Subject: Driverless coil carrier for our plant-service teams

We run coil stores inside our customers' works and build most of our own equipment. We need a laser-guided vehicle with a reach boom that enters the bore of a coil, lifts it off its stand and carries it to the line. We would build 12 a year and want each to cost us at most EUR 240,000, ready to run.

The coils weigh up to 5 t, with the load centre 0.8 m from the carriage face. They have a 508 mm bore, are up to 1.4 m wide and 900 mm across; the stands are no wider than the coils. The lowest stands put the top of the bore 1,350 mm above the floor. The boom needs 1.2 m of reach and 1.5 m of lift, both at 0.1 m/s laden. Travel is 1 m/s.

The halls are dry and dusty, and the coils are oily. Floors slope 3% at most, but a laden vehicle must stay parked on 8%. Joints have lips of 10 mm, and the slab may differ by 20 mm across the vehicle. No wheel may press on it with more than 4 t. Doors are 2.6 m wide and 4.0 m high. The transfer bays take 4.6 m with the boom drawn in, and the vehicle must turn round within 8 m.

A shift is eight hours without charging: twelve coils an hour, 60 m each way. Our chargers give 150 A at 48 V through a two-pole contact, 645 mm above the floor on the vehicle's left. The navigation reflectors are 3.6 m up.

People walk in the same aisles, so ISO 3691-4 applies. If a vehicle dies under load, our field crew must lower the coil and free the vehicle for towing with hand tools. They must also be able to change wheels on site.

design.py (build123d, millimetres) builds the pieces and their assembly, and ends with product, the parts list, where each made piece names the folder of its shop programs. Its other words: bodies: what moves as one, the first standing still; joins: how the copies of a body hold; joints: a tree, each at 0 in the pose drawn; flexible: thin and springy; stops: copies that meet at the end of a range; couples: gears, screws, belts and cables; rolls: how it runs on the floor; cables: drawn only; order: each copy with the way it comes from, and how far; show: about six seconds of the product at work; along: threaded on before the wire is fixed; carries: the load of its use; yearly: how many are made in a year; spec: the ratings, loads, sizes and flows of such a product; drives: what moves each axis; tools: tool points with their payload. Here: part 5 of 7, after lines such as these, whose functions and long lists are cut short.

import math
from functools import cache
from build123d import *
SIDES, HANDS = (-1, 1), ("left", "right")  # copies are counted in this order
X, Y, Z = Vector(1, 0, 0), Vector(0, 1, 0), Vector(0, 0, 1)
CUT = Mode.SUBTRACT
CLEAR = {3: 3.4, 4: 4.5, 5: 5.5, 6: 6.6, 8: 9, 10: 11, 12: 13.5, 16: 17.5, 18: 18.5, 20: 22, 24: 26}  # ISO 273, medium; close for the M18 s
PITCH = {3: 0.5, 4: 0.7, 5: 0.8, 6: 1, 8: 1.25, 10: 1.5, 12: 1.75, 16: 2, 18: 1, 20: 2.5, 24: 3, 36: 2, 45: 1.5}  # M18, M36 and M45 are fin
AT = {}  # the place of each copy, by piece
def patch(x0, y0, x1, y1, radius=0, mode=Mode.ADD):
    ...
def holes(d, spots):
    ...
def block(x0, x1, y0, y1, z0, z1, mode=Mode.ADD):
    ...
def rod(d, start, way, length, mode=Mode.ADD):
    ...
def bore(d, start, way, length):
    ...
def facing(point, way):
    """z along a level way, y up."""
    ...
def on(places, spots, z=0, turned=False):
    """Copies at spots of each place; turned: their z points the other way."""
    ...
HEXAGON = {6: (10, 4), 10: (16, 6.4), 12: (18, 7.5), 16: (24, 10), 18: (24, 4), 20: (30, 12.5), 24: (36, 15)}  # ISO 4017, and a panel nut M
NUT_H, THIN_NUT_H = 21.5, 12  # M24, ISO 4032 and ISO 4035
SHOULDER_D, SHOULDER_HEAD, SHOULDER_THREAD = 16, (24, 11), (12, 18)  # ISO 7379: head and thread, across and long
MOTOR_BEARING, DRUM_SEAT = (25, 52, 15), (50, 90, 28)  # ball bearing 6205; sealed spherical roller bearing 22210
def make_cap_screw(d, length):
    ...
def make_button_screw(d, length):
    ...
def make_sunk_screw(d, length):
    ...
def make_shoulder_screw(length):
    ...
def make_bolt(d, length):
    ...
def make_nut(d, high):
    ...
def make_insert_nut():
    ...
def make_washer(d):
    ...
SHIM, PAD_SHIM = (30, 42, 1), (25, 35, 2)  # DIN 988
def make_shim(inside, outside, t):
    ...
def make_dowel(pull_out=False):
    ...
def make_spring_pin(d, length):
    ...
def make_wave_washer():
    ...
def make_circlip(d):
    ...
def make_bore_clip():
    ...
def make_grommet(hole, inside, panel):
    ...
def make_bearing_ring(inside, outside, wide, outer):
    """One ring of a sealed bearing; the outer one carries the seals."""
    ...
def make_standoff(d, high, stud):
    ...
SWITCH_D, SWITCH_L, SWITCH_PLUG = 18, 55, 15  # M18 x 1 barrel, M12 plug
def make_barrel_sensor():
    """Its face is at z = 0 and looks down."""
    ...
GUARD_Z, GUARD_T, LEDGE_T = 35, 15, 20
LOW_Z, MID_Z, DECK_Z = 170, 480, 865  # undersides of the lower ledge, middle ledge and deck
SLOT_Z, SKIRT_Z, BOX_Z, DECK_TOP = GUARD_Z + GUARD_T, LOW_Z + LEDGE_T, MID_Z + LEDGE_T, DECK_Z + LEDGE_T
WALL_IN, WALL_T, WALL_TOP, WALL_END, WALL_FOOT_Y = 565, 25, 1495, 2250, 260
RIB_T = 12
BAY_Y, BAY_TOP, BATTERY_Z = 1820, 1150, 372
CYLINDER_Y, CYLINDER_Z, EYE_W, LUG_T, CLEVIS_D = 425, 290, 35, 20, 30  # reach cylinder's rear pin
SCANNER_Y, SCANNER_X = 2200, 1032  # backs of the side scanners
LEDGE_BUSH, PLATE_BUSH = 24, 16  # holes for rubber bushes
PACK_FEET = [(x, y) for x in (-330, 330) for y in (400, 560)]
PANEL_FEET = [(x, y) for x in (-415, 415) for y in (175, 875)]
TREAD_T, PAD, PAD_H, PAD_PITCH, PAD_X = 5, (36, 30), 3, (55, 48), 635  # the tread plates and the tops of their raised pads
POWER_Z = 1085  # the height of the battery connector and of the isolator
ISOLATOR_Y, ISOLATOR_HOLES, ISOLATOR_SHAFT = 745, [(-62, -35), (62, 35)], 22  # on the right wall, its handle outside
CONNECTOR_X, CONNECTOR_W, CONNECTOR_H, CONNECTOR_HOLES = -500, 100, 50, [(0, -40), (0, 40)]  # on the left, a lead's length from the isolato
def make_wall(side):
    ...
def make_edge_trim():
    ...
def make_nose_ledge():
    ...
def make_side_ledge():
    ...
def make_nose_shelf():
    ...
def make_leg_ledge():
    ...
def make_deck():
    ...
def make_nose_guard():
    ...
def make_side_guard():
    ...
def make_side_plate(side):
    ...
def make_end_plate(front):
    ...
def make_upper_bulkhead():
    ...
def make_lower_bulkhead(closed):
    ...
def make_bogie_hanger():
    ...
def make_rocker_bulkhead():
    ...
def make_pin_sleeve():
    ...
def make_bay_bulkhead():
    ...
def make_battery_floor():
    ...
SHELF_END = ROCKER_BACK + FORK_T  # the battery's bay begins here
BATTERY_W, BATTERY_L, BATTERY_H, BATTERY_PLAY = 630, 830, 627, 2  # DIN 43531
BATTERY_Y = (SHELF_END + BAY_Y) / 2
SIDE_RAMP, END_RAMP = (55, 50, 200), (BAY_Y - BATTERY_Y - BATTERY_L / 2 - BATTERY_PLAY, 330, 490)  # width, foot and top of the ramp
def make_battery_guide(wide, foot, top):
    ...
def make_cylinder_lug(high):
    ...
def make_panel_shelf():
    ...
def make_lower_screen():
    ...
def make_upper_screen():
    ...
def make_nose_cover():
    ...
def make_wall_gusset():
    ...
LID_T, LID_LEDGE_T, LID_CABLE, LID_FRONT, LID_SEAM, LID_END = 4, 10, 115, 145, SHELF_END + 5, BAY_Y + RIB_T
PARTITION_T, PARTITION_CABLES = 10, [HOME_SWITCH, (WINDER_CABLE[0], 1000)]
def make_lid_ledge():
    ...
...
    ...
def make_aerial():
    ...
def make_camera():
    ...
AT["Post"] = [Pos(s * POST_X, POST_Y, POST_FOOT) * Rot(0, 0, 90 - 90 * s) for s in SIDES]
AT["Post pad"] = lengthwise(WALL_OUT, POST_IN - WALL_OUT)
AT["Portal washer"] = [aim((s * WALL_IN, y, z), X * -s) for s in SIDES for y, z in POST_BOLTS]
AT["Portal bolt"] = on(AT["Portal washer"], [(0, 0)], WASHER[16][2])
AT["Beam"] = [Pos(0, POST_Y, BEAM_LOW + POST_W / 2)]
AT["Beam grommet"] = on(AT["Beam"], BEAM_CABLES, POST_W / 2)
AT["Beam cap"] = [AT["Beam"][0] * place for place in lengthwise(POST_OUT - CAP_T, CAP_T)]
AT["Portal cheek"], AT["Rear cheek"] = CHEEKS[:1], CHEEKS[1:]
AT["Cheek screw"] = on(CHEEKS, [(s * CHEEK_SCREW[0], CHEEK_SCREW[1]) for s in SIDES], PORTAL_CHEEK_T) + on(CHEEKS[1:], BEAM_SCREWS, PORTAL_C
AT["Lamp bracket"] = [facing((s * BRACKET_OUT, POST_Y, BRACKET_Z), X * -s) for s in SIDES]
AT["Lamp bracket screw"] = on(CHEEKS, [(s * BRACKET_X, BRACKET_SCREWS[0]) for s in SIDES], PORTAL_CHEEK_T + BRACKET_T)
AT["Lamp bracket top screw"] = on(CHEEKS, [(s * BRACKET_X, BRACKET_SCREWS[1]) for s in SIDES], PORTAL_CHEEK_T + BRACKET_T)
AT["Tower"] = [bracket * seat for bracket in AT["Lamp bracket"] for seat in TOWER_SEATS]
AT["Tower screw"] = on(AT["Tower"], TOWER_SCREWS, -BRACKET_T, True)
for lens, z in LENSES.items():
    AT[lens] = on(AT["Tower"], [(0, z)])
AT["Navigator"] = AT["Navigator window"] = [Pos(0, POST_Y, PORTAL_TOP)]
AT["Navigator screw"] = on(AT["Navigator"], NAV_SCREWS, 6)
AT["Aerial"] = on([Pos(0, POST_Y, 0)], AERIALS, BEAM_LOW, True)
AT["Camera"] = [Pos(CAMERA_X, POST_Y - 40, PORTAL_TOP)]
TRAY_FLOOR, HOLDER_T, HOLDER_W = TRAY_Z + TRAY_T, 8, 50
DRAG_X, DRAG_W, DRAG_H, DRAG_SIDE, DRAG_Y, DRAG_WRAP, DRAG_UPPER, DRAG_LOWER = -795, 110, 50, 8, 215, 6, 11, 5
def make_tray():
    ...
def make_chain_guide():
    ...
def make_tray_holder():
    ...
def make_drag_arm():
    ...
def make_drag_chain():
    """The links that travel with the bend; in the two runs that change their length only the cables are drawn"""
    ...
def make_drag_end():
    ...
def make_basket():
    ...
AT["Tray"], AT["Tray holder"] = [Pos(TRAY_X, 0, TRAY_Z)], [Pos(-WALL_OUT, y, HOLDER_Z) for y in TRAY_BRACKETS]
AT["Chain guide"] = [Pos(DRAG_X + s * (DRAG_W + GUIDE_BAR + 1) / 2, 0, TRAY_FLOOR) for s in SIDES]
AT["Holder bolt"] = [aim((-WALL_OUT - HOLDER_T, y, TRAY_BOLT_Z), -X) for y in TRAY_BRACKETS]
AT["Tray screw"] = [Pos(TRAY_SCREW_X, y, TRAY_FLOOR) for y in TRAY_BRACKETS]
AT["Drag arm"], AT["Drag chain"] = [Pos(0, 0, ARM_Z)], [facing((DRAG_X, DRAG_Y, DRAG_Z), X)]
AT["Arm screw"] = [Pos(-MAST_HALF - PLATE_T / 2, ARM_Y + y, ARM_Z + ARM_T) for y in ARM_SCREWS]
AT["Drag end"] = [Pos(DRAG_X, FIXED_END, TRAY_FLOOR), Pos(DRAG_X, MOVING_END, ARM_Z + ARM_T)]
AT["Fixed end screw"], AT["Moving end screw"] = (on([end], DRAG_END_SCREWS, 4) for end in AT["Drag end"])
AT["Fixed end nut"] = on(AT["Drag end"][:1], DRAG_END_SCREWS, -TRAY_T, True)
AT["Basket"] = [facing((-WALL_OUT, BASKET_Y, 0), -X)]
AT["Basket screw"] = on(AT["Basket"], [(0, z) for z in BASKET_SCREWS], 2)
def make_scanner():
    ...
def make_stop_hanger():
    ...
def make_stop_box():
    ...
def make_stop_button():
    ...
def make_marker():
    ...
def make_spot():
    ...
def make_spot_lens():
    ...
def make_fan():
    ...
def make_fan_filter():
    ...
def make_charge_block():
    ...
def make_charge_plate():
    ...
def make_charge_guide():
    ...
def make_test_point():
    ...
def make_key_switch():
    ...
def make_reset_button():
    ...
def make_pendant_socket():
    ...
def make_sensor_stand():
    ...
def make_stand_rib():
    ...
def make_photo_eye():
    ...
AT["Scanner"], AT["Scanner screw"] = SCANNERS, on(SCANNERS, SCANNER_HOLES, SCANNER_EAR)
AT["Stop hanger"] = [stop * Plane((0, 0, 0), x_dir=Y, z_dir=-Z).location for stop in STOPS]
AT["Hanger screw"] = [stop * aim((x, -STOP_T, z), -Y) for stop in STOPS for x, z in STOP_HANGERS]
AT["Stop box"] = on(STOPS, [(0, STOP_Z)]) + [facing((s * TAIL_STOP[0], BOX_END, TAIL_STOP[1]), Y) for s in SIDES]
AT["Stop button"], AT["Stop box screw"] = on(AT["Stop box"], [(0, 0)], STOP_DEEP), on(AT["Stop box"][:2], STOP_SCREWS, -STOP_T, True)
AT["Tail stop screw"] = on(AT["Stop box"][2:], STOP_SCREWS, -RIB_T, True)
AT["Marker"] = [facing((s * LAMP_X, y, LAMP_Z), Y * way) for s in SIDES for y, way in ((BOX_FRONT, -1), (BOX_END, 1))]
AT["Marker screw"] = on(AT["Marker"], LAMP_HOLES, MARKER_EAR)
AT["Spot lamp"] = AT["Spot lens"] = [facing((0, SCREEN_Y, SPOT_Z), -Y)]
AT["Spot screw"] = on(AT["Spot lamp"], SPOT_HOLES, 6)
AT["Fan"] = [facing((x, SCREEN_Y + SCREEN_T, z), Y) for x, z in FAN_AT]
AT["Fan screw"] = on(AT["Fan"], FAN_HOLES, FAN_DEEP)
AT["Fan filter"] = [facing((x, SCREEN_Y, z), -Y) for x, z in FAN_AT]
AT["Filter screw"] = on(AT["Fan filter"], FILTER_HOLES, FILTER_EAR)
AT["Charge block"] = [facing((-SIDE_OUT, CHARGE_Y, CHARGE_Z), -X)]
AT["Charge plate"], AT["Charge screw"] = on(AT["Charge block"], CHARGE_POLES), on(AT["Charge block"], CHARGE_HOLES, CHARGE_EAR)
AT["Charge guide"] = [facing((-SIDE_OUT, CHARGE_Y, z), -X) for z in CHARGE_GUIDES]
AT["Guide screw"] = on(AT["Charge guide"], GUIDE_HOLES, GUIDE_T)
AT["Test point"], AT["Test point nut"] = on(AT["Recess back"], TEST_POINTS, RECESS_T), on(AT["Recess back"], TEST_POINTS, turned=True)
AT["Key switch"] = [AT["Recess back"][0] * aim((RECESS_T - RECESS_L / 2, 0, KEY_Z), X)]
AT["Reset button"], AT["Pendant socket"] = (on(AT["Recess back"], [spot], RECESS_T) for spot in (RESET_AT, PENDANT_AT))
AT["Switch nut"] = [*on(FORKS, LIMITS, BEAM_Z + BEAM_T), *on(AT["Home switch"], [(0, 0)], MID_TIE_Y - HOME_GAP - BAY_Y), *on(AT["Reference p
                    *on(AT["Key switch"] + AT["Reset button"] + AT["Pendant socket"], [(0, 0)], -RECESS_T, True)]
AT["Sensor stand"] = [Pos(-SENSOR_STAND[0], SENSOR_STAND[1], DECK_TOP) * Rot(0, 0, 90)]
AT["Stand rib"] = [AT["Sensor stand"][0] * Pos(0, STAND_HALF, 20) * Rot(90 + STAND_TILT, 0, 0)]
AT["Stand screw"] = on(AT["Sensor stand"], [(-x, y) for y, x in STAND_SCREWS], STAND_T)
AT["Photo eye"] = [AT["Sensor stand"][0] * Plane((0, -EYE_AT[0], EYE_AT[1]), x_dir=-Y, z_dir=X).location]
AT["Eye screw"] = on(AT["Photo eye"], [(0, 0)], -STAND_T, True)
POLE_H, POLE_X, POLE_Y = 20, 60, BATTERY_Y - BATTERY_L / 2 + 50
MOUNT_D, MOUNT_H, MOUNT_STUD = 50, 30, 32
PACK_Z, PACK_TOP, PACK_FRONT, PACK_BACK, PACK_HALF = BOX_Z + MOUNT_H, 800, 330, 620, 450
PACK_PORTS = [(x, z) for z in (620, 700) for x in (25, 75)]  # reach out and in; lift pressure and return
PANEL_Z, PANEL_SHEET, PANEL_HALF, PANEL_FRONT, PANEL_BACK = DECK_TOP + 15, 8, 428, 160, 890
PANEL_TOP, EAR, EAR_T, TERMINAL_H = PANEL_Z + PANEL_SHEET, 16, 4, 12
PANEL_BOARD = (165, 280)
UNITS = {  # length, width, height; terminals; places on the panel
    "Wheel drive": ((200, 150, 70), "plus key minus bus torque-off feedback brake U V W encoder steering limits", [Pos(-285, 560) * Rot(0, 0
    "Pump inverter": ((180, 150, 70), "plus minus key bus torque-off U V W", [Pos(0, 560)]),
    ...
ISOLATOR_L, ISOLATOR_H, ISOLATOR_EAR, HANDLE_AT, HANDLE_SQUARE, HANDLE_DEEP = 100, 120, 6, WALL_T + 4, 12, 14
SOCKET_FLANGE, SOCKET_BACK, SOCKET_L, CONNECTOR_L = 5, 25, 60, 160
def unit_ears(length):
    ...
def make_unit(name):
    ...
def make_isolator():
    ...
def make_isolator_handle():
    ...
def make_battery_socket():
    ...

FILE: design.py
@cache
def make_battery_plug():
    with BuildPart() as half:  # its two sprung contacts hold it in the socket; they are left out
        block(5 - CONNECTOR_W / 2, CONNECTOR_W / 2 - 5, 5 - CONNECTOR_H / 2, CONNECTOR_H / 2 - 5, SOCKET_FLANGE + 10, SOCKET_L)
        block(-CONNECTOR_W / 2, CONNECTOR_W / 2, -CONNECTOR_H / 2, CONNECTOR_H / 2, SOCKET_L, CONNECTOR_L)
        block(CONNECTOR_W / 2, CONNECTOR_W / 2 + 40, -8, 8, SOCKET_L, CONNECTOR_L)  # handle
        block(CONNECTOR_W / 2, CONNECTOR_W / 2 + 28, -8, 8, SOCKET_L + 10, CONNECTOR_L - 10, CUT)
    return half.part


@cache
def make_control_panel():
    with BuildPart() as panel:
        with BuildSketch():
            patch(-PANEL_HALF, PANEL_FRONT, PANEL_HALF, PANEL_BACK, 5)
            holes(CLEAR[6], PANEL_FEET)
            holes(5, [tuple(screw.position)[:2] for screw in AT["Unit screw"]])
            holes(3, [(PANEL_BOARD[0] + u, PANEL_BOARD[1] + v) for u, v in BOARD_HOLES])
        extrude(amount=PANEL_SHEET)
    return panel.part


@cache
def make_board():
    with BuildPart() as board:
        with BuildSketch():
            Rectangle(BOARD_L, BOARD_W)
            holes(3.2, BOARD_HOLES)
        extrude(amount=BOARD_T)
    return board.part


@cache
def make_battery():
    half_w, half_l = BATTERY_W / 2, BATTERY_L / 2
    with BuildPart() as battery:  # 24 cells in a steel tray
        block(-half_w, half_w, -half_l, half_l, 0, BATTERY_H)
        chamfer(battery.edges().group_by(Axis.Z)[0], 5)
        block(8 - half_w, half_w - 8, 8 - half_l, half_l - 8, BATTERY_H - 45, BATTERY_H, CUT)
        with Locations((0, 0, BATTERY_H - 42)), GridLocations(BATTERY_W / 3 - 6, BATTERY_L / 8 - 2, 3, 8):
            Box(BATTERY_W / 3 - 14, BATTERY_L / 8 - 10, 10)
            Cylinder(15, 40)
        for s in SIDES:
            rod(24, (s * POLE_X, POLE_Y - BATTERY_Y, BATTERY_H - 45), Z, 45 + POLE_H)
            bore(25, (-half_w, s * 300, BATTERY_H - 22), X, 8)  # for the hooks
            bore(25, (half_w, s * 300, BATTERY_H - 22), -X, 8)
    return battery.part


@cache
def make_power_pack():
    middle, base = (PACK_FRONT + PACK_BACK) / 2, PACK_Z + 15
    with BuildPart() as pack:
        block(-PACK_HALF, PACK_HALF, PACK_FRONT + 40, PACK_BACK - 30, PACK_Z, base)
        block(-PACK_HALF, 0, PACK_FRONT, PACK_BACK, base, PACK_TOP - 25)  # tank, with the pump inside
        fillet(pack.edges().filter_by(Axis.X).group_by(Axis.Z)[-1], 20)
        rod(55, (-300, middle, PACK_TOP - 25), Z, 25)  # filler and breather
        block(0, 100, PACK_FRONT, PACK_BACK - 30, base, PACK_TOP - 60)  # manifold
        block(15, 85, middle - 100, middle + 100, PACK_TOP - 60, PACK_TOP - 5)  # reach valve
        rod(16, (50, middle - 100, PACK_TOP - 48), -Y, 25)  # its override
        block(-220, -100, PACK_FRONT - 45, PACK_FRONT, 620, 700)  # hand pump: it moves the mast of a dead vehicle, and is reached behind the lower louvre
        rod(24, (-160, PACK_FRONT - 45, 675), -Y, 30)  # socket of its lever
        rod(210, (100, middle, base + 110), X, 330)  # motor
        block(140, 400, middle - 60, middle + 60, base, base + 40)
        block(300, 400, middle - 45, middle + 45, base + 200, PACK_TOP - 5)  # its terminal box
        for x, z in PACK_PORTS:
            rod(26, (x, PACK_FRONT, z), -Y, 20)
        for x, y in PACK_FEET:
            bore(10, (x, y, PACK_Z), Z, 14)
    return pack.part


@cache
def make_pack_mount():
    with BuildPart() as mount:
        rod(MOUNT_D, (0, 0, 0), Z, MOUNT_H)
        rod(10, (0, 0, -MOUNT_STUD), Z, MOUNT_STUD + MOUNT_H + 12)
    return mount.part


AT["Battery"], AT["Power pack"] = [Pos(0, BATTERY_Y, BATTERY_Z)], [Pos()]
AT["Pack mount"], AT["Mount nut"] = on([Pos()], PACK_FEET, BOX_Z), on([Pos()], PACK_FEET, MID_Z, True)
AT["Control panel"] = [Pos(0, 0, PANEL_Z)]
AT["Panel standoff"], AT["Control panel screw"] = on([Pos()], PANEL_FEET, DECK_TOP), on([Pos()], PANEL_FEET, PANEL_TOP)
for unit, (_, _, places) in UNITS.items():
    AT[unit] = on(places, [(0, 0)], PANEL_TOP)
AT["Unit screw"] = [place for unit, (size, *_) in UNITS.items() for place in on(AT[unit], unit_ears(size[0]), EAR_T)]
AT["Isolator"] = [facing((WALL_IN, ISOLATOR_Y, POWER_Z), -X)]
AT["Isolator screw"], AT["Isolator handle"] = on(AT["Isolator"], ISOLATOR_HOLES, ISOLATOR_EAR), on(AT["Isolator"], [(0, 0)], -HANDLE_AT, True)
AT["Handle screw"] = on(AT["Isolator handle"], [(0, 0)], HANDLE_DEEP + 4)
AT["Battery socket"] = AT["Battery plug"] = [facing((CONNECTOR_X, SHELF_END, POWER_Z), Y) * Rot(0, 0, 180)]
AT["Socket screw"] = on(AT["Battery socket"], CONNECTOR_HOLES, SOCKET_FLANGE)
AT["Board"] = [Pos(*PANEL_BOARD, PANEL_TOP + BOARD_HIGH), AT["Cabinet"][0] * Pos(*CABINET_BOARD, CABINET_T + BOARD_HIGH)]

AT["Board standoff"], AT["Board screw"] = on(AT["Board"][:1], BOARD_HOLES, -BOARD_HIGH), on(AT["Board"], BOARD_HOLES, BOARD_T)


if __name__ == "__main__":
    assembly = Compound(children=[
        *[at * make_wall(-1) for at in AT["Left wall"]],  # Left wall
        *[at * make_wall(1) for at in AT["Right wall"]],  # Right wall
        *[at * make_nose_ledge() for at in AT["Nose ledge"]],  # Nose ledge
        *[at * make_side_ledge() for at in AT["Side ledge"]],  # Side ledge
        *[at * make_nose_shelf() for at in AT["Nose shelf"]],  # Nose shelf
        *[at * make_leg_ledge() for at in AT["Leg ledge"]],  # Leg ledge
        *[at * make_deck() for at in AT["Deck"]],  # Deck
        *[at * make_panel_shelf() for at in AT["Panel shelf"]],  # Panel shelf
        *[at * make_nose_guard() for at in AT["Nose guard"]],  # Nose guard
        *[at * make_side_guard() for at in AT["Side guard"]],  # Side guard
        *[at * make_side_plate(-1) for at in AT["Left side plate"]],  # Left side plate
        *[at * make_side_plate(1) for at in AT["Right side plate"]],  # Right side plate
        *[at * make_end_plate(True) for at in AT["Front plate"]],  # Front plate
        *[at * make_end_plate(False) for at in AT["End plate"]],  # End plate
        *[at * make_lower_bulkhead(True) for at in AT["Tail plate"]],  # Tail plate
        *[at * make_upper_bulkhead() for at in AT["Upper bulkhead"]],  # Upper bulkhead
        *[at * make_lower_bulkhead(False) for at in AT["Lower bulkhead"]],  # Lower bulkhead
        *[at * make_bogie_hanger() for at in AT["Bogie hanger"]],  # Bogie hanger
        *[at * make_rocker_bulkhead() for at in AT["Rocker bulkhead"]],  # Rocker bulkhead
        *[at * make_bay_bulkhead() for at in AT["Bay bulkhead"]],  # Bay bulkhead
        *[at * make_battery_floor() for at in AT["Battery floor"]],  # Battery floor
        *[at * make_cylinder_lug(CYLINDER_Z - SKIRT_Z) for at in AT["Barrel lug"]],  # Barrel lug
        *[at * make_lower_screen() for at in AT["Lower screen"]],  # Lower screen
        *[at * make_upper_screen() for at in AT["Upper screen"]],  # Upper screen
        *[at * make_wall_gusset() for at in AT["Wall gusset"]],  # Wall gusset
        *[at * make_lid_ledge() for at in AT["Lid ledge"]],  # Lid ledge
        *[at * make_front_ledge() for at in AT["Front ledge"]],  # Front ledge
        *[at * make_partition() for at in AT["Partition"]],  # Partition
        *[at * make_recess_lid() for at in AT["Recess lid"]],  # Recess lid
        *[at * make_scanner_web(-WEB_W / 2, WEB_W / 2) for at in AT["Scanner web"]],  # Scanner web
        *[at * make_scanner_web(SIDE_WEB[0] - SCANNER_Y, SIDE_WEB[1] - SCANNER_Y) for at in AT["Side web"]],  # Side web
        *[at * make_slot_gusset() for at in AT["Slot gusset"]],  # Slot gusset
        *[at * make_nose_cover() for at in AT["Nose cover"]],  # Nose cover
        *[at * make_button_screw(5, 8) for at in AT["Cover screw"]],  # Cover screw
        *[at * make_recess_back() for at in AT["Recess back"]],  # Recess back
        *[at * make_battery_guide(*SIDE_RAMP) for at in AT["Battery stop"]],  # Battery stop
        *[at * make_battery_guide(*END_RAMP) for at in AT["Battery guide"]],  # Battery guide
        *[at * make_web_post() for at in AT["Web post"]],  # Web post
        *[at * make_door_stay() for at in AT["Door stay"]],  # Door stay
        *[at * make_panel_lid() for at in AT["Panel lid"]],  # Panel lid
        *[at * make_battery_lid() for at in AT["Battery lid"]],  # Battery lid
        *[at * make_button_screw(8, 12) for at in AT["Lid screw"]],  # Lid screw
        *[at * make_flat_blind(NOSE_BLIND_L, NOSE_BLIND_POSTS) for at in AT["Nose web"]],  # Nose web
        *[at * make_corner_blind() for at in AT["Corner web"]],  # Corner web
        *[at * make_flat_blind(TAIL_BLIND_L, TAIL_BLIND_POSTS) for at in AT["Tail web"]],  # Tail web
        *[at * make_button_screw(6, 12) for at in AT["Web screw"]],  # Web screw
        *[at * make_door("Front door") for at in AT["Front door"]],  # Front door
        *[at * make_door("Middle door") for at in AT["Middle door"]],  # Middle door
        *[at * make_door("Rear door") for at in AT["Rear door"]],  # Rear door
        *[at * make_door("Nose door") for at in AT["Nose door"]],  # Nose door
        *[at * make_door_latch() for at in AT["Door latch"]],  # Door latch
        *[at * make_spring_pin(DOOR_PIN, DOOR_PIN_L) for at in AT["Door pin"]],  # Door pin
        *[at * make_skirt_post() for at in AT["Skirt post"]],  # Skirt post
        *[at * make_shim(*POST_SHIM) for at in AT["Post shim"]],  # Post shim
        *[at * make_bolt(12, 40) for at in AT["Post bolt"]],  # Post bolt
        *[at * make_cap_screw(12, 40) for at in AT["Post screw"]],  # Post screw
        *[at * make_tread(-1, True) for at in AT["Left front tread"]],  # Left front tread
        *[at * make_tread(1, True) for at in AT["Right front tread"]],  # Right front tread
        *[at * make_tread(-1, False) for at in AT["Left rear tread"]],  # Left rear tread
        *[at * make_tread(1, False) for at in AT["Right rear tread"]],  # Right rear tread
        *[at * make_button_screw(8, 20) for at in AT["Tread screw"]],  # Tread screw
        *[at * make_louvre_frame("Lower") for at in AT["Lower louvre frame"]],  # Lower louvre frame
        *[at * make_slat_carrier("Lower") for at in AT["Lower slat carrier"]],  # Lower slat carrier
        *[at * make_louvre_frame("Upper") for at in AT["Upper louvre frame"]],  # Upper louvre frame
        *[at * make_slat_carrier("Upper") for at in AT["Upper slat carrier"]],  # Upper slat carrier
        *[at * make_slat() for at in AT["Slat"]],  # Slat
        *[at * make_button_screw(6, 12) for at in AT["Louvre screw"]],  # Louvre screw
        *[at * make_rail(True) for at in AT["Lower rail"]],  # Lower rail
        *[at * make_rail(False) for at in AT["Upper rail"]],  # Upper rail
        *[at * make_rail_shim() for at in AT["Rail shim"]],  # Rail shim
        *[at * make_washer(20) for at in AT["Rail washer"]],  # Rail washer
        *[at * make_bolt(20, 60) for at in AT["Rail bolt"]],  # Rail bolt
        *[at * make_rail_seat() for at in AT["Rail seat"]],  # Rail seat
        *[at * make_leg_rail() for at in AT["Leg rail"]],  # Leg rail
        *[at * make_bolt(20, 90) for at in AT["Leg rail bolt"]],  # Leg rail bolt
        *[at * make_reach_stop() for at in AT["Reach stop"]],  # Reach stop
        *[at * make_cap_screw(16, 80) for at in AT["Reach stop screw"]],  # Reach stop screw
        *[at * make_dowel() for at in AT["Stop dowel"]],  # Stop dowel
        *[at * make_buffer() for at in AT["Buffer"]],  # Buffer
        *[at * make_pin_sleeve() for at in AT["Pin sleeve"]],  # Pin sleeve
        *[at * make_pivot_boss() for at in AT["Pivot boss"]],  # Pivot boss

        *[at * make_pivot_bush() for at in AT["Pivot bush"]],  # Pivot bush
        *[at * make_pivot_pin() for at in AT["Pivot pin"]],  # Pivot pin
        *[at * make_keeper() for at in AT["Keeper"]],  # Keeper
        *[at * make_cap_screw(10, 30) for at in AT["Keeper screw"]],  # Keeper screw
        *[at * make_rocker_plate() for at in AT["Rocker plate"]],  # Rocker plate
        *[at * make_rocker_web() for at in AT["Rocker web"]],  # Rocker web
        *[at * make_cross_web() for at in AT["Cross web"]],  # Cross web
        *[at * make_rocker_cap() for at in AT["Rocker cap"]],  # Rocker cap
        *[at * make_fork_disc() for at in AT["Fork disc"]],  # Fork disc
        *[at * make_bogie_cheek(AXLE_D) for at in AT["Inner cheek"]],  # Inner cheek
        *[at * make_bogie_cheek(SEAL_D) for at in AT["Outer cheek"]],  # Outer cheek
        *[at * make_slewing_gear() for at in AT["Slewing gear"]],  # Slewing gear
        *[at * make_slewing_race() for at in AT["Slewing race"]],  # Slewing race
        *[at * make_cap_screw(12, 50) for at in AT["Race screw"]],  # Race screw
        *[at * make_cap_screw(12, 45) for at in AT["Gear screw"]],  # Gear screw
        *[at * make_cap_screw(12, 45) for at in AT["Fork screw"]],  # Fork screw
        *[at * make_dowel() for at in AT["Fork dowel"]],  # Fork dowel
        *[at * make_dowel(True) for at in AT["Pull-out dowel"]],  # Pull-out dowel
        *[at * make_dowel_cover() for at in AT["Dowel cover"]],  # Dowel cover
        *[at * make_disc_bush() for at in AT["Disc bush"]],  # Disc bush
        *[at * make_gearmotor() for at in AT["Gearmotor"]],  # Gearmotor
        *[at * make_gearmotor_shaft() for at in AT["Gearmotor shaft"]],  # Gearmotor shaft
        *[at * make_cap_screw(10, 35) for at in AT["Gearmotor screw"]],  # Gearmotor screw
        *[at * make_pinion() for at in AT["Pinion"]],  # Pinion
        *[at * make_end_washer() for at in AT["End washer"]],  # End washer
        *[at * make_cap_screw(12, 30) for at in AT["Pinion screw"]],  # Pinion screw
        *[at * make_barrel_sensor() for at in AT["Limit switch"]],  # Limit switch
        *[at * make_stop_cam() for at in AT["Stop cam"]],  # Stop cam
        *[at * make_sunk_screw(8, 25) for at in AT["Cam screw"]],  # Cam screw
        *[at * make_fork_plate(True) for at in AT["Motor plate"]],  # Motor plate
        *[at * make_fork_plate(False) for at in AT["Bearing plate"]],  # Bearing plate
        *[at * make_reducer_carrier() for at in AT["Reducer carrier"]],  # Reducer carrier
        *[at * make_reducer_drum() for at in AT["Reducer drum"]],  # Reducer drum
        *[at * make_reducer_input() for at in AT["Reducer input"]],  # Reducer input
        *[at * make_cap_screw(12, 35) for at in AT["Hub screw"]],  # Hub screw
        *[at * make_dowel() for at in AT["Hub dowel"]],  # Hub dowel
        *[at * make_drive_rim() for at in AT["Drive rim"]],  # Drive rim
        *[at * make_tyre(RIM_D, WHEEL_D, WHEEL_W) for at in AT["Drive tyre"]],  # Drive tyre
        *[at * make_cap_screw(12, 30) for at in AT["Wheel screw"]],  # Wheel screw
        *[at * make_motor_housing() for at in AT["Motor housing"]],  # Motor housing
        *[at * make_end_shield() for at in AT["End shield"]],  # End shield
        *[at * make_motor_shaft() for at in AT["Motor shaft"]],  # Motor shaft
        *[at * make_cap_screw(8, 110) for at in AT["Motor screw"]],  # Motor screw
        *[at * make_cap_screw(6, 25) for at in AT["Shield screw"]],  # Shield screw
        *[at * make_motor_socket() for at in AT["Motor socket"]],  # Motor socket
        *[at * make_nut(SWITCH_D, HEXAGON[SWITCH_D][1]) for at in AT["Socket nut"]],  # Socket nut
        *[at * make_terminal_box() for at in AT["Terminal box"]],  # Terminal box
        *[at * make_terminal_lid() for at in AT["Terminal lid"]],  # Terminal lid
        *[at * make_cap_screw(6, 30) for at in AT["Terminal box screw"]],  # Terminal box screw
        *[at * make_cap_screw(4, 12) for at in AT["Terminal lid screw"]],  # Terminal lid screw
        *[at * make_motor_plug() for at in AT["Motor plug"]],  # Motor plug
        *[at * make_stator() for at in AT["Stator"]],  # Stator
        *[at * make_rotor() for at in AT["Rotor"]],  # Rotor
        *[at * make_key() for at in AT["Key"]],  # Key
        *[at * make_bearing_ring(*MOTOR_BEARING, False) for at in AT["Motor bearing inner"]],  # Motor bearing inner
        *[at * make_bearing_ring(*MOTOR_BEARING, True) for at in AT["Motor bearing outer"]],  # Motor bearing outer
        *[at * make_wave_washer() for at in AT["Wave washer"]],  # Wave washer
        *[at * make_bearing_ring(*DRUM_SEAT, False) for at in AT["Drum bearing inner"]],  # Drum bearing inner
        *[at * make_bearing_ring(*DRUM_SEAT, True) for at in AT["Drum bearing outer"]],  # Drum bearing outer
        *[at * make_brake() for at in AT["Brake"]],  # Brake
        *[at * make_brake_disc() for at in AT["Brake disc"]],  # Brake disc
        *[at * make_friction_plate() for at in AT["Friction plate"]],  # Friction plate
        *[at * make_cap_screw(6, 65) for at in AT["Brake screw"]],  # Brake screw
        *[at * make_retainer() for at in AT["Retainer"]],  # Retainer
        *[at * make_button_screw(6, 16) for at in AT["Retainer screw"]],  # Retainer screw
        *[at * make_encoder() for at in AT["Encoder"]],  # Encoder
        *[at * make_encoder_hub() for at in AT["Encoder hub"]],  # Encoder hub
        *[at * make_cap_screw(4, 10) for at in AT["Encoder screw"]],  # Encoder screw
        *[at * make_load_hub() for at in AT["Load hub"]],  # Load hub
        *[at * make_tyre(LOAD_RIM, LOAD_D, LOAD_W) for at in AT["Load tyre"]],  # Load tyre
        *[at * make_taper_cup() for at in AT["Taper cup"]],  # Taper cup
        *[at * make_taper_cone() for at in AT["Taper cone"]],  # Taper cone
        *[at * make_wheel_seal() for at in AT["Wheel seal"]],  # Wheel seal
        *[at * make_spacer(SEAL_D, SPACER_L) for at in AT["Wheel spacer"]],  # Wheel spacer
        *[at * make_spacer(SLEEVE_FIT, SLEEVE_L, AXLE_D) for at in AT["Setting sleeve"]],  # Setting sleeve
        *[at * make_load_axle() for at in AT["Load axle"]],  # Load axle
        *[at * make_axle_keeper() for at in AT["Axle keeper"]],  # Axle keeper
        *[at * make_locknut() for at in AT["Locknut"]],  # Locknut
        *[at * make_upright() for at in AT["Upright"]],  # Upright
        *[at * make_foot_plate() for at in AT["Foot plate"]],  # Foot plate
        *[at * make_mast_tie() for at in AT["Mast tie"]],  # Mast tie
        *[at * make_anchor_plate() for at in AT["Anchor plate"]],  # Anchor plate
        *[at * make_head_ring() for at in AT["Head ring"]],  # Head ring
        *[at * make_head_gusset() for at in AT["Head gusset"]],  # Head gusset
        *[at * make_trolley_plate() for at in AT["Trolley plate"]],  # Trolley plate
        *[at * make_brace() for at in AT["Brace"]],  # Brace
        *[at * make_cross_plate() for at in AT["Cross plate"]],  # Cross plate

        *[at * make_carriage_side() for at in AT["Carriage side"]],  # Carriage side
        *[at * make_face_plate() for at in AT["Face plate"]],  # Face plate
        *[at * make_carriage_anchor() for at in AT["Carriage anchor"]],  # Carriage anchor
        *[at * make_boom_flange() for at in AT["Boom flange"]],  # Boom flange
        *[at * make_boom_web() for at in AT["Boom web"]],  # Boom web
        *[at * make_tip_cap() for at in AT["Tip cap"]],  # Tip cap
        *[at * make_head_web() for at in AT["Head web"]],  # Head web
        *[at * make_cylinder_lug(ROD_LUG) for at in AT["Rod lug"]],  # Rod lug
        *[at * make_stop_bar() for at in AT["Stop bar"]],  # Stop bar
        *[at * make_cap_screw(16, 50) for at in AT["Stop bar screw"]],  # Stop bar screw
        *[at * make_stub(REACH_STUB) for at in AT["Reach stub"]],  # Reach stub
        *[at * make_stub(LIFT_STUB) for at in AT["Lift stub"]],  # Lift stub
        *[at * make_roller_core() for at in AT["Reach roller core"]],  # Reach roller core
        *[at * make_roller(True) for at in AT["Reach roller"]],  # Reach roller
        *[at * make_roller_core() for at in AT["Lift roller core"]],  # Lift roller core
        *[at * make_roller(False) for at in AT["Lift roller"]],  # Lift roller
        *[at * make_circlip(60) for at in AT["Roller clip"]],  # Roller clip
        *[at * make_thrust_pad() for at in AT["Thrust pad"]],  # Thrust pad
        *[at * make_shim(*PAD_SHIM) for at in AT["Pad shim"]],  # Pad shim
        *[at * make_reach_barrel() for at in AT["Reach barrel"]],  # Reach barrel
        *[at * make_reach_rod() for at in AT["Reach rod"]],  # Reach rod
        *[at * make_grooved_pin(CLEVIS_D, -0.05, CLEVIS_HALF) for at in AT["Clevis pin"]],  # Clevis pin
        *[at * make_circlip(30) for at in AT["Clevis clip"]],  # Clevis clip
        *[at * make_shim(*SHIM) for at in AT["Shim"]],  # Shim
        *[at * make_ram_barrel() for at in AT["Ram barrel"]],  # Ram barrel
        *[at * make_ram_rod() for at in AT["Ram rod"]],  # Ram rod
        *[at * make_shoulder_screw(RAM_LUG_T + 2 * FLOAT) for at in AT["Ram screw"]],  # Ram screw
        *[at * make_end_washer() for at in AT["Ram washer"]],  # Ram washer
        *[at * make_cap_screw(12, 45) for at in AT["Ram foot screw"]],  # Ram foot screw
        *[at * make_crosshead() for at in AT["Crosshead"]],  # Crosshead
        *[at * make_grooved_pin(AXLE_D, -0.02, SHEAVE_OUT + 2) for at in AT["Sheave axle"]],  # Sheave axle
        *[at * make_sheave() for at in AT["Sheave"]],  # Sheave
        *[at * make_bearing_ring(*SHEAVE_BEARING, False) for at in AT["Sheave bearing inner"]],  # Sheave bearing inner
        *[at * make_bearing_ring(*SHEAVE_BEARING, True) for at in AT["Sheave bearing outer"]],  # Sheave bearing outer
        *[at * make_spacer(59, SHEAVE_SPACERS[0]) for at in AT["Inner spacer"]],  # Inner spacer
        *[at * make_spacer(59, SHEAVE_SPACERS[1]) for at in AT["Outer spacer"]],  # Outer spacer
        *[at * make_circlip(50) for at in AT["Sheave clip"]],  # Sheave clip
        *[at * make_bore_clip() for at in AT["Bore clip"]],  # Bore clip
        *[at * make_chain() for at in AT["Chain"]],  # Chain
        *[at * make_chain_anchor() for at in AT["Chain anchor"]],  # Chain anchor
        *[at * make_nut(24, NUT_H) for at in AT["Anchor nut"]],  # Anchor nut
        *[at * make_nut(24, THIN_NUT_H) for at in AT["Anchor locknut"]],  # Anchor locknut
        *[at * make_chain_guard() for at in AT["Chain guard"]],  # Chain guard
        *[at * make_cap_screw(8, 30) for at in AT["Guard screw"]],  # Guard screw
        *[at * make_flag() for at in AT["Flag"]],  # Flag
        *[at * make_button_screw(6, 16) for at in AT["Flag screw"]],  # Flag screw
        *[at * make_shear_key() for at in AT["Shear key"]],  # Shear key
        *[at * make_washer(24) for at in AT["Boom washer"]],  # Boom washer
        *[at * make_bolt(24, 80) for at in AT["Boom bolt"]],  # Boom bolt
        *[at * make_top_bar() for at in AT["Top bar"]],  # Top bar
        *[at * make_low_bar() for at in AT["Low bar"]],  # Low bar
        *[at * make_wear_strip() for at in AT["Wear strip"]],  # Wear strip
        *[at * make_sunk_screw(8, 25) for at in AT["Wear screw"]],  # Wear screw
        *[at * make_boom_panel() for at in AT["Boom panel"]],  # Boom panel
        *[at * make_button_screw(6, 12) for at in AT["Panel screw"]],  # Panel screw
        *[at * make_barrel_sensor() for at in AT["Tip sensor"]],  # Tip sensor
        *[at * make_tip_cover() for at in AT["Tip cover"]],  # Tip cover
        *[at * make_sunk_screw(8, 20) for at in AT["Tip screw"]],  # Tip screw
        *[at * make_barrel_sensor() for at in AT["Load sensor"]],  # Load sensor
        *[at * make_nut(SWITCH_D, HEXAGON[SWITCH_D][1]) for at in AT["Sensor nut"]],  # Sensor nut
        *[at * make_slim_rail() for at in AT["Slim rail"]],  # Slim rail
        *[at * make_cap_screw(12, 60) for at in AT["Slim rail screw"]],  # Slim rail screw
        *[at * make_shoulder_screw(HEAVY_T + 2 * FLOAT) for at in AT["Slim rail guide"]],  # Slim rail guide
        *[at * make_cabinet_bar() for at in AT["Cabinet bar"]],  # Cabinet bar
        *[at * make_button_screw(8, 20) for at in AT["Bar screw"]],  # Bar screw
        *[at * make_cabinet() for at in AT["Cabinet"]],  # Cabinet
        *[at * make_cabinet_door() for at in AT["Cabinet door"]],  # Cabinet door
        *[at * make_button_screw(6, 8) for at in AT["Cabinet screw"]],  # Cabinet screw
        *[at * make_cabinet_lock() for at in AT["Cabinet lock"]],  # Cabinet lock
        *[at * make_valve_shelf() for at in AT["Valve shelf"]],  # Valve shelf
        *[at * make_cap_screw(8, 16) for at in AT["Valve screw"]],  # Valve screw
        *[at * make_valve_block() for at in AT["Valve block"]],  # Valve block
        *[at * make_accumulator() for at in AT["Accumulator"]],  # Accumulator
        *[at * make_pressure_sensor() for at in AT["Pressure sensor"]],  # Pressure sensor
        *[at * make_charging_cap() for at in AT["Charging cap"]],  # Charging cap
        *[at * make_accumulator_clamp() for at in AT["Accumulator clamp"]],  # Accumulator clamp
        *[at * make_button_screw(6, 8) for at in AT["Clamp screw"]],  # Clamp screw
        *[at * make_reference_plate() for at in AT["Reference plate"]],  # Reference plate
        *[at * make_button_screw(6, 16) for at in AT["Reference screw"]],  # Reference screw
        *[at * make_barrel_sensor() for at in AT["Reference sensor"]],  # Reference sensor
        *[at * make_barrel_sensor() for at in AT["Home switch"]],  # Home switch
        *[at * make_winder() for at in AT["Winder"]],  # Winder
        *[at * make_cap_screw(5, 16) for at in AT["Winder screw"]],  # Winder screw
        *[at * make_wire_end() for at in AT["Wire end"]],  # Wire end
        *[at * make_nut(SWITCH_D, HEXAGON[SWITCH_D][1]) for at in AT["Switch nut"]],  # Switch nut
        *[at * make_post() for at in AT["Post"]],  # Post
        *[at * make_beam() for at in AT["Beam"]],  # Beam
        *[at * make_post_pad() for at in AT["Post pad"]],  # Post pad
        *[at * make_beam_cap() for at in AT["Beam cap"]],  # Beam cap
        *[at * make_portal_cheek(False) for at in AT["Portal cheek"]],  # Portal cheek
        *[at * make_portal_cheek(True) for at in AT["Rear cheek"]],  # Rear cheek
        *[at * make_washer(16) for at in AT["Portal washer"]],  # Portal washer
        *[at * make_bolt(16, 45) for at in AT["Portal bolt"]],  # Portal bolt
        *[at * make_button_screw(8, 16) for at in AT["Cheek screw"]],  # Cheek screw
        *[at * make_lamp_bracket() for at in AT["Lamp bracket"]],  # Lamp bracket
        *[at * make_button_screw(6, 16) for at in AT["Lamp bracket screw"]],  # Lamp bracket screw
        *[at * make_button_screw(5, 8) for at in AT["Lamp bracket top screw"]],  # Lamp bracket top screw
        *[at * make_tower() for at in AT["Tower"]],  # Tower
        *[at * make_cap_screw(4, 10) for at in AT["Tower screw"]],  # Tower screw
        *[at * make_lens() for at in AT["Red lens"]],  # Red lens
        *[at * make_lens() for at in AT["Amber lens"]],  # Amber lens
        *[at * make_lens() for at in AT["Clear lens"]],  # Clear lens
        *[at * make_navigator() for at in AT["Navigator"]],  # Navigator
        *[at * make_navigator_window() for at in AT["Navigator window"]],  # Navigator window
        *[at * make_button_screw(6, 12) for at in AT["Navigator screw"]],  # Navigator screw
        *[at * make_aerial() for at in AT["Aerial"]],  # Aerial
        *[at * make_camera() for at in AT["Camera"]],  # Camera
        *[at * make_tray() for at in AT["Tray"]],  # Tray
        *[at * make_tray_holder() for at in AT["Tray holder"]],  # Tray holder
        *[at * make_bolt(10, 25) for at in AT["Holder bolt"]],  # Holder bolt
        *[at * make_button_screw(6, 10) for at in AT["Tray screw"]],  # Tray screw
        *[at * make_chain_guide() for at in AT["Chain guide"]],  # Chain guide
        *[at * make_drag_arm() for at in AT["Drag arm"]],  # Drag arm
        *[at * make_cap_screw(8, 20) for at in AT["Arm screw"]],  # Arm screw
        *[at * make_drag_chain() for at in AT["Drag chain"]],  # Drag chain
        *[at * make_drag_end() for at in AT["Drag end"]],  # Drag end
        *[at * make_button_screw(6, 10) for at in AT["Moving end screw"]],  # Moving end screw
        *[at * make_button_screw(6, 16) for at in AT["Fixed end screw"]],  # Fixed end screw
        *[at * make_insert_nut() for at in AT["Fixed end nut"]],  # Fixed end nut
        *[at * make_basket() for at in AT["Basket"]],  # Basket
        *[at * make_button_screw(6, 12) for at in AT["Basket screw"]],  # Basket screw
        *[at * make_scanner() for at in AT["Scanner"]],  # Scanner
        *[at * make_cap_screw(6, 20) for at in AT["Scanner screw"]],  # Scanner screw
        *[at * make_stop_hanger() for at in AT["Stop hanger"]],  # Stop hanger
        *[at * make_button_screw(6, 16) for at in AT["Hanger screw"]],  # Hanger screw
        *[at * make_stop_box() for at in AT["Stop box"]],  # Stop box
        *[at * make_stop_button() for at in AT["Stop button"]],  # Stop button
        *[at * make_cap_screw(4, 14) for at in AT["Stop box screw"]],  # Stop box screw
        *[at * make_cap_screw(4, 20) for at in AT["Tail stop screw"]],  # Tail stop screw
        *[at * make_marker() for at in AT["Marker"]],  # Marker
        *[at * make_button_screw(4, 16) for at in AT["Marker screw"]],  # Marker screw
        *[at * make_spot() for at in AT["Spot lamp"]],  # Spot lamp
        *[at * make_spot_lens() for at in AT["Spot lens"]],  # Spot lens
        *[at * make_cap_screw(4, 16) for at in AT["Spot screw"]],  # Spot screw
        *[at * make_fan() for at in AT["Fan"]],  # Fan
        *[at * make_cap_screw(4, 45) for at in AT["Fan screw"]],  # Fan screw
        *[at * make_fan_filter() for at in AT["Fan filter"]],  # Fan filter
        *[at * make_button_screw(4, 12) for at in AT["Filter screw"]],  # Filter screw
        *[at * make_charge_block() for at in AT["Charge block"]],  # Charge block
        *[at * make_charge_plate() for at in AT["Charge plate"]],  # Charge plate
        *[at * make_cap_screw(6, 20) for at in AT["Charge screw"]],  # Charge screw
        *[at * make_charge_guide() for at in AT["Charge guide"]],  # Charge guide
        *[at * make_button_screw(6, 30) for at in AT["Guide screw"]],  # Guide screw
        *[at * make_test_point() for at in AT["Test point"]],  # Test point
        *[at * make_nut(10, 8.4) for at in AT["Test point nut"]],  # Test point nut
        *[at * make_key_switch() for at in AT["Key switch"]],  # Key switch
        *[at * make_reset_button() for at in AT["Reset button"]],  # Reset button
        *[at * make_pendant_socket() for at in AT["Pendant socket"]],  # Pendant socket
        *[at * make_sensor_stand() for at in AT["Sensor stand"]],  # Sensor stand
        *[at * make_stand_rib() for at in AT["Stand rib"]],  # Stand rib
        *[at * make_bolt(10, 20) for at in AT["Stand screw"]],  # Stand screw
        *[at * make_photo_eye() for at in AT["Photo eye"]],  # Photo eye
        *[at * make_cap_screw(5, 12) for at in AT["Eye screw"]],  # Eye screw
        *[at * make_battery() for at in AT["Battery"]],  # Battery
        *[at * make_power_pack() for at in AT["Power pack"]],  # Power pack
        *[at * make_pack_mount() for at in AT["Pack mount"]],  # Pack mount
        *[at * make_nut(10, 8.4) for at in AT["Mount nut"]],  # Mount nut
        *[at * make_control_panel() for at in AT["Control panel"]],  # Control panel
        *[at * make_standoff(6, PANEL_Z - DECK_TOP, 10) for at in AT["Panel standoff"]],  # Panel standoff
        *[at * make_cap_screw(6, 16) for at in AT["Control panel screw"]],  # Control panel screw
        *[at * make_unit("Wheel drive") for at in AT["Wheel drive"]],  # Wheel drive
        *[at * make_unit("Pump inverter") for at in AT["Pump inverter"]],  # Pump inverter
        *[at * make_unit("Converter") for at in AT["Converter"]],  # Converter
        *[at * make_unit("Contactor") for at in AT["Contactor"]],  # Contactor
        *[at * make_unit("Charging contactor") for at in AT["Charging contactor"]],  # Charging contactor
        *[at * make_unit("Fuse") for at in AT["Fuse"]],  # Fuse
        *[at * make_unit("Drive fuse") for at in AT["Drive fuse"]],  # Drive fuse
        *[at * make_unit("Minus bar") for at in AT["Minus bar"]],  # Minus bar
        *[at * make_isolator() for at in AT["Isolator"]],  # Isolator
        *[at * make_cap_screw(6, 20) for at in AT["Isolator screw"]],  # Isolator screw
        *[at * make_isolator_handle() for at in AT["Isolator handle"]],  # Isolator handle
        *[at * make_cap_screw(5, 12) for at in AT["Handle screw"]],  # Handle screw
        *[at * make_battery_socket() for at in AT["Battery socket"]],  # Battery socket
        *[at * make_battery_plug() for at in AT["Battery plug"]],  # Battery plug
        *[at * make_cap_screw(6, 14) for at in AT["Socket screw"]],  # Socket screw
        *[at * make_unit("Computer") for at in AT["Computer"]],  # Computer
        *[at * make_unit("Safety controller") for at in AT["Safety controller"]],  # Safety controller
        *[at * make_unit("Radio") for at in AT["Radio"]],  # Radio
        *[at * make_unit("Precharge unit") for at in AT["Precharge unit"]],  # Precharge unit
        *[at * make_unit("Brake relay") for at in AT["Brake relay"]],  # Brake relay
        *[at * make_unit("Terminal strip") for at in AT["Terminal strip"]],  # Terminal strip
        *[at * make_unit("Bus splitter") for at in AT["Bus splitter"]],  # Bus splitter
        *[at * make_cap_screw(5, 12) for at in AT["Unit screw"]],  # Unit screw
        *[at * make_grommet(PLATE_BUSH, 11, LID_LEDGE_T) for at in AT["Lid grommet"]],  # Lid grommet
        *[at * make_grommet(PLATE_BUSH, 11, PARTITION_T) for at in AT["Partition bush"]],  # Partition bush
        *[at * make_grommet(PLATE_BUSH, 11, TREAD_T) for at in AT["Deck grommet"]],  # Deck grommet
        *[at * make_grommet(16, 11, TUBE_WALL) for at in AT["Beam grommet"]],  # Beam grommet
        *[at * make_grommet(PLATE_BUSH, 11, RIB_T) for at in AT["Plate bush"]],  # Plate bush
        *[at * make_edge_trim() for at in AT["Edge trim"]],  # Edge trim
        *[at * make_grommet(LEDGE_BUSH, 17, LEDGE_T) for at in AT["Ledge bush"]],  # Ledge bush
        *[at * make_board() for at in AT["Board"]],  # Board
        *[at * make_standoff(3, BOARD_HIGH, 6) for at in AT["Board standoff"]],  # Board standoff
        *[at * make_cap_screw(3, 8) for at in AT["Board screw"]],  # Board screw
    ])

# ================================================================ the product

S355, S235, DC01, C45, ALLOY = "structural steel S355", "mild steel S235", "steel DC01", "steel C45", "alloy steel 42CrMo4"
ALU, ALU_SHEET = "aluminium 6061-T6", "aluminium 5052-H32"
RED, PALE, BLACK, DARK, ZINC = "#c8102e paint", "#d9dbda paint", "#1b1b1d paint", "#2b2d33 paint", "zinc steel"
SLEWING_RING = "sealed slewing ring bearing 250 x 460 x 70, 90 teeth of module 5"
GEARMOTOR = "planetary gear motor 48 V 1 kW, 80:1, 240 Nm, 400 Nm peak, with brake, hand release and multi-turn safety encoder"
REDUCER = "planetary hub reducer 50:1, 750 Nm, 1500 Nm peak, sealed, spigot 80"
MOTOR = "frameless motor 190 x 44, 48 V 4 kW, 16 Nm, 32 Nm peak, flying leads"
BRAKE = "spring-applied brake 23 N m, 24 V, bore 19, 128 x 48, with friction plate and latching hand release"
ENCODER = "hollow-shaft safety encoder, bore 10, 24 V"
MOTOR_CONNECTOR = "power connector, one pole, 48 V 200 A, IP67, keyed and locking, socket M18 x 1 with screw clamp for 25 mm2"
TERMINAL_BOX = "die-cast terminal box 125 x 90 x 57, IP65, with its holes and base gasket"
BATTERY_CONNECTOR = "battery connector EN 1175, 80 V 640 A, with handle"
DRIVE_WHEEL, LOAD_WHEEL = "polyurethane drive wheel 400 x 120, 4000 kg", "polyurethane wheel 300 x 160, 4200 kg"
DRUM_BEARING, TAPER_BEARING = "sealed spherical roller bearing BS2-2210, 50 x 90 x 28, 107 kN", "taper roller bearing 30210, 50 x 90 x 21.75"
ROPE_BEARING = "sealed roller bearing NNF 5010, 50 x 80 x 40"
REACH_ROLLER, LIFT_ROLLER = "flanged track roller bearing 60 x 179 x 43, sealed", "mast roller bearing 60 x 179 x 43, sealed"
REACH_CYLINDER, RAM = "hydraulic cylinder 63/40 x 1250, double-acting, eyes 30", "hydraulic cylinder 100/63 x 750, single-acting, with end cushions and hose-burst valve"
CABINET, ACCUMULATOR = "wall cabinet 340 x 460 x 155, IP54, with glands", "diaphragm accumulator 0.5 l, 250 bar"
TOWER, NAVIGATOR = "wall signal tower, three LED tiers and buzzer, 24 V 4 W", "laser navigation scanner 360 degrees, 24 V 12 W"
STOP_STATION = "emergency stop switch in a box 68 x 68 x 53 with gland, two NC contacts, 24 V 3 A"
SPOT_LAMP, CHARGE_CONTACT = "LED spot lamp 86 x 86, 24 V 12 W", "charging contact, two poles, 48 V 150 A"
ROCK, SWING = 1.454, 3.08  # where the rocker meets the walls, and the bogies the ledges
PAYLOAD = 5000


def made(folder, material, finish, threads=None):
    return {"folder": folder, "material": material, "finish": finish} | ({"threads": threads} if threads else {})


def bought(name, material, finish, grams, threads=None):
    return {"bought": name, "material": material, "finish": finish, "grams": grams} | ({"threads": threads} if threads else {})


def plated(name):
    return {"bought": name, "finish": ZINC}


def thread(d, start, way, length, male=False):
    return {"male": male, "d": d, "pitch": PITCH[d], "from": list(start), "to": list(Vector(start) + way * length)}


SHOULDER_TIP = thread(SHOULDER_THREAD[0], (0, 0, 0), -Z, SHOULDER_THREAD[1], True)
PANEL_NUT = bought("thin panel nut M18x1, hexagon 24, 4 thick, brass", "brass", "nickel", 8.7, [thread(SWITCH_D, (0, 0, 0), Z, HEXAGON[SWITCH_D][1])])


def copies(*names, part=0, of=1):
    """The copies of pieces, or one of so many equal shares of them. A name with its number stands for itself."""
    return [copy for name in names for copy in ([name] if name not in AT else [f"{name}-{k + 1}" for k in range(len(AT[name])) if k * of // len(AT[name]) == part])]


def joined(how, base, *names):
    """The copies of each piece are shared out in equal runs, in order, to those of the base."""
    bases = copies(*base) if isinstance(base, list) else copies(base)
    return [[copy, bases[k * len(bases) // len(copies(name))], how] for name in names for k, copy in enumerate(copies(name))]


def step(way, travel, *names, **share):
    return {"put": copies(*names, **share), "from": [round(v, 4) for v in way], "travel": travel}


def along(name, travel, way=Z, only=None):
    """Steps for the copies of a piece, each along its own axis."""
    ways = {}
    for copy, place in zip(copies(name), AT[name]):
        if only is None or copy in only:
            ways.setdefault(tuple(round(v, 4) + 0.0 for v in (place * Pos(way)).position - place.position), []).append(copy)
    return [{"put": put, "from": list(axis), "travel": travel} for axis, put in ways.items()]


def group(name, first, *steps):
    return {"group": name, "steps": [{"put": copies(*first)}, *steps]}


def hinge(name, base, place, span=None, **more):
    axis = (place * Pos(Z)).position - place.position
    return {"name": name, "type": "hinge", "on": base, "moves": name, "at": list(place.position), "axis": [abs(round(v)) for v in axis]} | ({"range": [-span, span]} if span else {}) | more


def slide(name, base, moves, at, axis, span, **more):
    return {"name": name, "type": "slide", "on": base, "moves": moves, "at": list(at), "axis": list(axis), "range": span} | more


WALLS, SIDE_PLATES = ["Left wall", "Right wall"], ["Left side plate", "Right side plate"]
FORK_PIECES = ("Slewing gear", "Fork disc", "Gear screw", "Fork screw", "Motor plate", "Bearing plate", "Reducer carrier", "Motor housing", "End shield", "Stator", "Brake", "Encoder", "Motor screw", "Shield screw",
               "Brake screw", "Encoder screw", "Motor bearing outer", "Wave washer", "Drum bearing outer", "Retainer", "Retainer screw", "Fork dowel", "Disc bush", "Hub screw", "Hub dowel", "Motor socket", "Motor plug",
               "Friction plate", "Pull-out dowel", "Dowel cover", "Socket nut", "Terminal box", "Terminal lid", "Terminal box screw", "Terminal lid screw")
BODIES = {
    "chassis": ["Left wall-1"],
    "rocker": copies("Pivot boss", "Pivot bush", part=2, of=3) + copies("Rocker plate", "Rocker web", "Cross web", "Rocker cap", "Slewing race", "Race screw", "Gearmotor", "Gearmotor screw", "Limit switch") + copies("Switch nut")[:4]
    + copies("Stop cam", "Cam screw", part=2, of=3),
    "mast": copies("Upright", "Foot plate", "Mast tie", "Anchor plate", "Head ring", "Head web", "Head gusset", "Trolley plate", "Brace", "Cross plate", "Rod lug", "Stop bar", "Stop bar screw", "Reach stub", "Reach roller core",
                   "Reach rod", "Ram barrel", "Ram screw", "Ram washer", "Ram foot screw", "Slim rail", "Slim rail screw", "Slim rail guide", "Pressure sensor",
                   "Cabinet bar", "Bar screw", "Cabinet", "Cabinet door", "Cabinet screw", "Cabinet lock", "Valve shelf", "Valve block",
                   "Valve screw", "Accumulator", "Charging cap", "Accumulator clamp", "Clamp screw", "Reference plate", "Reference screw", "Reference sensor", "Switch nut-6", "Wire end-1", "Drag arm", "Arm screw", "Moving end screw")
    + copies("Roller clip", "Chain anchor", "Anchor nut", "Anchor locknut", part=0, of=2) + copies("Clevis pin", "Clevis clip", "Shim", "Winder", "Winder screw", "Drag end", "Board", "Board screw", part=1, of=2),
    "ram": copies("Ram rod", "Crosshead", "Sheave axle", "Sheave bearing inner", "Inner spacer", "Outer spacer", "Sheave clip", "Chain", "Chain guard", "Guard screw", "Flag", "Flag screw"),
    "carriage": copies("Carriage side", "Face plate", "Carriage anchor", "Shear key", "Lift stub", "Lift roller core", "Thrust pad", "Pad shim", "Boom flange", "Boom washer", "Boom bolt", "Top bar", "Low bar", "Boom web", "Tip cap",
                       "Wear strip", "Wear screw", "Boom panel", "Panel screw", "Tip cover", "Tip screw", "Tip sensor", "Load sensor", "Sensor nut", "Wire end-2")
    + copies("Roller clip", "Chain anchor", "Anchor nut", "Anchor locknut", part=1, of=2),
    "bend": copies("Drag chain"),
}
JOINTS = [
    slide("reach", "chassis", "mast", (0, *REACH_ROLLERS[0]), Y, [0, REACH]),
    slide("lift", "mast", "carriage", (0, MAST_MIDDLE, ROLLER_Z[0]), Z, [-LIFT_DOWN, LIFT_UP]),
    slide("ram", "mast", "ram", (0, RAM_Y, RAM_TOP), Z, [-LIFT_DOWN / 2, LIFT_UP / 2]),
    slide("bend", "chassis", "bend", (DRAG_X, DRAG_Y, TRAY_FLOOR), Y, [0, REACH / 2], lifts_off=True),
    hinge("rocker", "chassis", PIVOTS[2], ROCK, holds_by="load"),
]
COUPLES = [
    {"follows": "lift", "drive": "ram", "ratio": 2, "cable": True},  # through the two leaf chains
    {"follows": "bend", "drive": "reach", "ratio": 0.5, "cable": True},  # the cable chain's own links draw and push its bend
]
END_STOPS = [
    {"joint": "reach", "at": 0, "between": ["Reach roller-1", "Buffer-1"]}, {"joint": "reach", "at": REACH, "between": ["Reach roller-1", "Buffer-3"]},
    {"joint": "lift", "at": -LIFT_DOWN, "between": ["Lift roller-1", "Stop bar-1"]}, {"joint": "lift", "at": LIFT_UP, "between": ["Lift roller-3", "Stop bar-3"]},
    *({"joint": "ram", "at": z / 2, "between": ["Ram rod-1", "Ram barrel-1"]} for z in (-LIFT_DOWN, LIFT_UP)),
    {"joint": "rocker", "at": ROCK, "between": ["Rocker cap-1", "Left wall-1"]}, {"joint": "rocker", "at": -ROCK, "between": ["Rocker cap-1", "Right wall-1"]},
]
DRIVES = [  # the cylinders have no brakes: closed poppet valves hold them
    {"joint": "reach", "by": ["Reach barrel-1", "Reach rod-1"], "rated": 15000, "peak": 20000, "speed": 100, "brake": True},  # peak: 65 bar out, 110 bar in
    {"joint": "ram", "by": ["Ram barrel-1", "Ram rod-1"], "rated": 130000, "peak": 146000, "speed": 50, "brake": True},  # at 180 and 200 bar, less 7% in seals and chains
]
WHEELS = []
for k, hand in enumerate(HANDS):
    n, mine = k + 1, {"part": k, "of": 2}
    BODIES |= {
        f"{hand} steering": copies(*FORK_PIECES, **mine) + copies("Stop cam", "Cam screw", part=k, of=3),
        f"{hand} pinion": copies("Gearmotor shaft", "Pinion", "End washer", "Pinion screw", **mine),
        f"{hand} wheel": copies("Reducer drum", "Drive rim", "Drive tyre", "Wheel screw", "Drum bearing inner", **mine),
        f"{hand} rotor": copies("Motor shaft", "Rotor", "Reducer input", "Brake disc", "Encoder hub", "Key", "Motor bearing inner", **mine),
        f"{hand} bogie": copies("Pivot boss", "Pivot bush", part=k, of=3) + copies("Inner cheek", "Outer cheek", "Axle keeper", "Load axle", "Taper cone", "Wheel spacer", "Setting sleeve", "Locknut", **mine),
        f"{hand} sheave": copies("Sheave", "Sheave bearing outer", "Bore clip", **mine),
    }
    JOINTS += [hinge(f"{hand} steering", "rocker", AT["Slewing gear"][k], STEER), hinge(f"{hand} pinion", "rocker", AT["Pinion"][k]), hinge(f"{hand} wheel", f"{hand} steering", AXLES[k]),
               hinge(f"{hand} rotor", f"{hand} steering", AXLES[k]), hinge(f"{hand} bogie", "chassis", BOGIES[k], SWING, holds_by="load"),
               hinge(f"{hand} sheave", "ram", AT["Sheave bearing outer"][k])]
    COUPLES += [{"follows": f"{hand} pinion", "drive": f"{hand} steering", "ratio": -RING_TEETH / PINION_TEETH, "between": [f"Pinion-{n}", f"Slewing gear-{n}"]},
                {"follows": f"{hand} rotor", "drive": f"{hand} wheel", "ratio": WHEEL_RATIO, "between": [f"Reducer input-{n}", f"Reducer drum-{n}"], "unit": True}]
    END_STOPS += [{"joint": f"{hand} bogie", "at": s * SWING, "between": [f"Outer cheek-{n}", f"Leg ledge-{n}"]} for s in SIDES]
    DRIVES += [{"joint": f"{hand} steering", "by": [f"Gearmotor-{n}", f"Gearmotor shaft-{n}"], "rated": 1150, "peak": 1900, "speed": 30, "brake": True},
               {"joint": f"{hand} wheel", "by": [f"Stator-{n}", f"Rotor-{n}"], "rated": 750, "peak": 1500, "speed": 288, "brake": True}]
    WHEELS.append([f"{hand} wheel", f"Drive tyre-{n}"])
for k in range(4):
    n = k + 1
    BODIES |= {f"load wheel {n}": copies("Load hub", "Load tyre", "Taper cup", "Wheel seal", part=k, of=4), f"reach roller {n}": [f"Reach roller-{n}"], f"lift roller {n}": [f"Lift roller-{n}"]}
    JOINTS += [hinge(f"load wheel {n}", f"{HANDS[k // 2]} bogie", AT["Load hub"][k]), hinge(f"reach roller {n}", "mast", AT["Reach roller"][k]), hinge(f"lift roller {n}", "carriage", AT["Lift roller"][k])]
    COUPLES += [{"follows": f"reach roller {n}", "drive": "reach", "between": [f"Reach roller-{n}", copies("Lower rail", "Leg rail")[k]], "friction": True},
                {"follows": f"lift roller {n}", "drive": "lift", "between": [f"Lift roller-{n}", f"Upright-{k % 2 + 1}"], "friction": True}]
    WHEELS.append([f"load wheel {n}", f"Load tyre-{n}"])

# Welds are MAG fillets in steel, TIG in aluminium. Screws and studs without a locknut are set with medium thread-locker.
JOINS = [
    *joined("weld", WALLS, "Side ledge", "Leg ledge", "Deck", "Lower bulkhead", "Tail plate", "Upper bulkhead", "Front plate", "End plate", "Wall gusset", "Lid ledge", "Rail seat"), *joined("weld", "Bay bulkhead", "Lid ledge"),
    *(join for wall in WALLS for join in joined("weld", wall, "Nose ledge", "Nose shelf", "Panel shelf", "Rocker bulkhead", "Bay bulkhead", "Battery floor", "Lower screen", "Upper screen", "Nose cover", "Partition", "Front ledge")),
    *joined("weld", "Panel shelf", "Partition"), *joined("weld", "Upper screen", "Front ledge"),
    *joined("weld", SIDE_PLATES, "Leg ledge", "Deck", "Front plate", "End plate"),
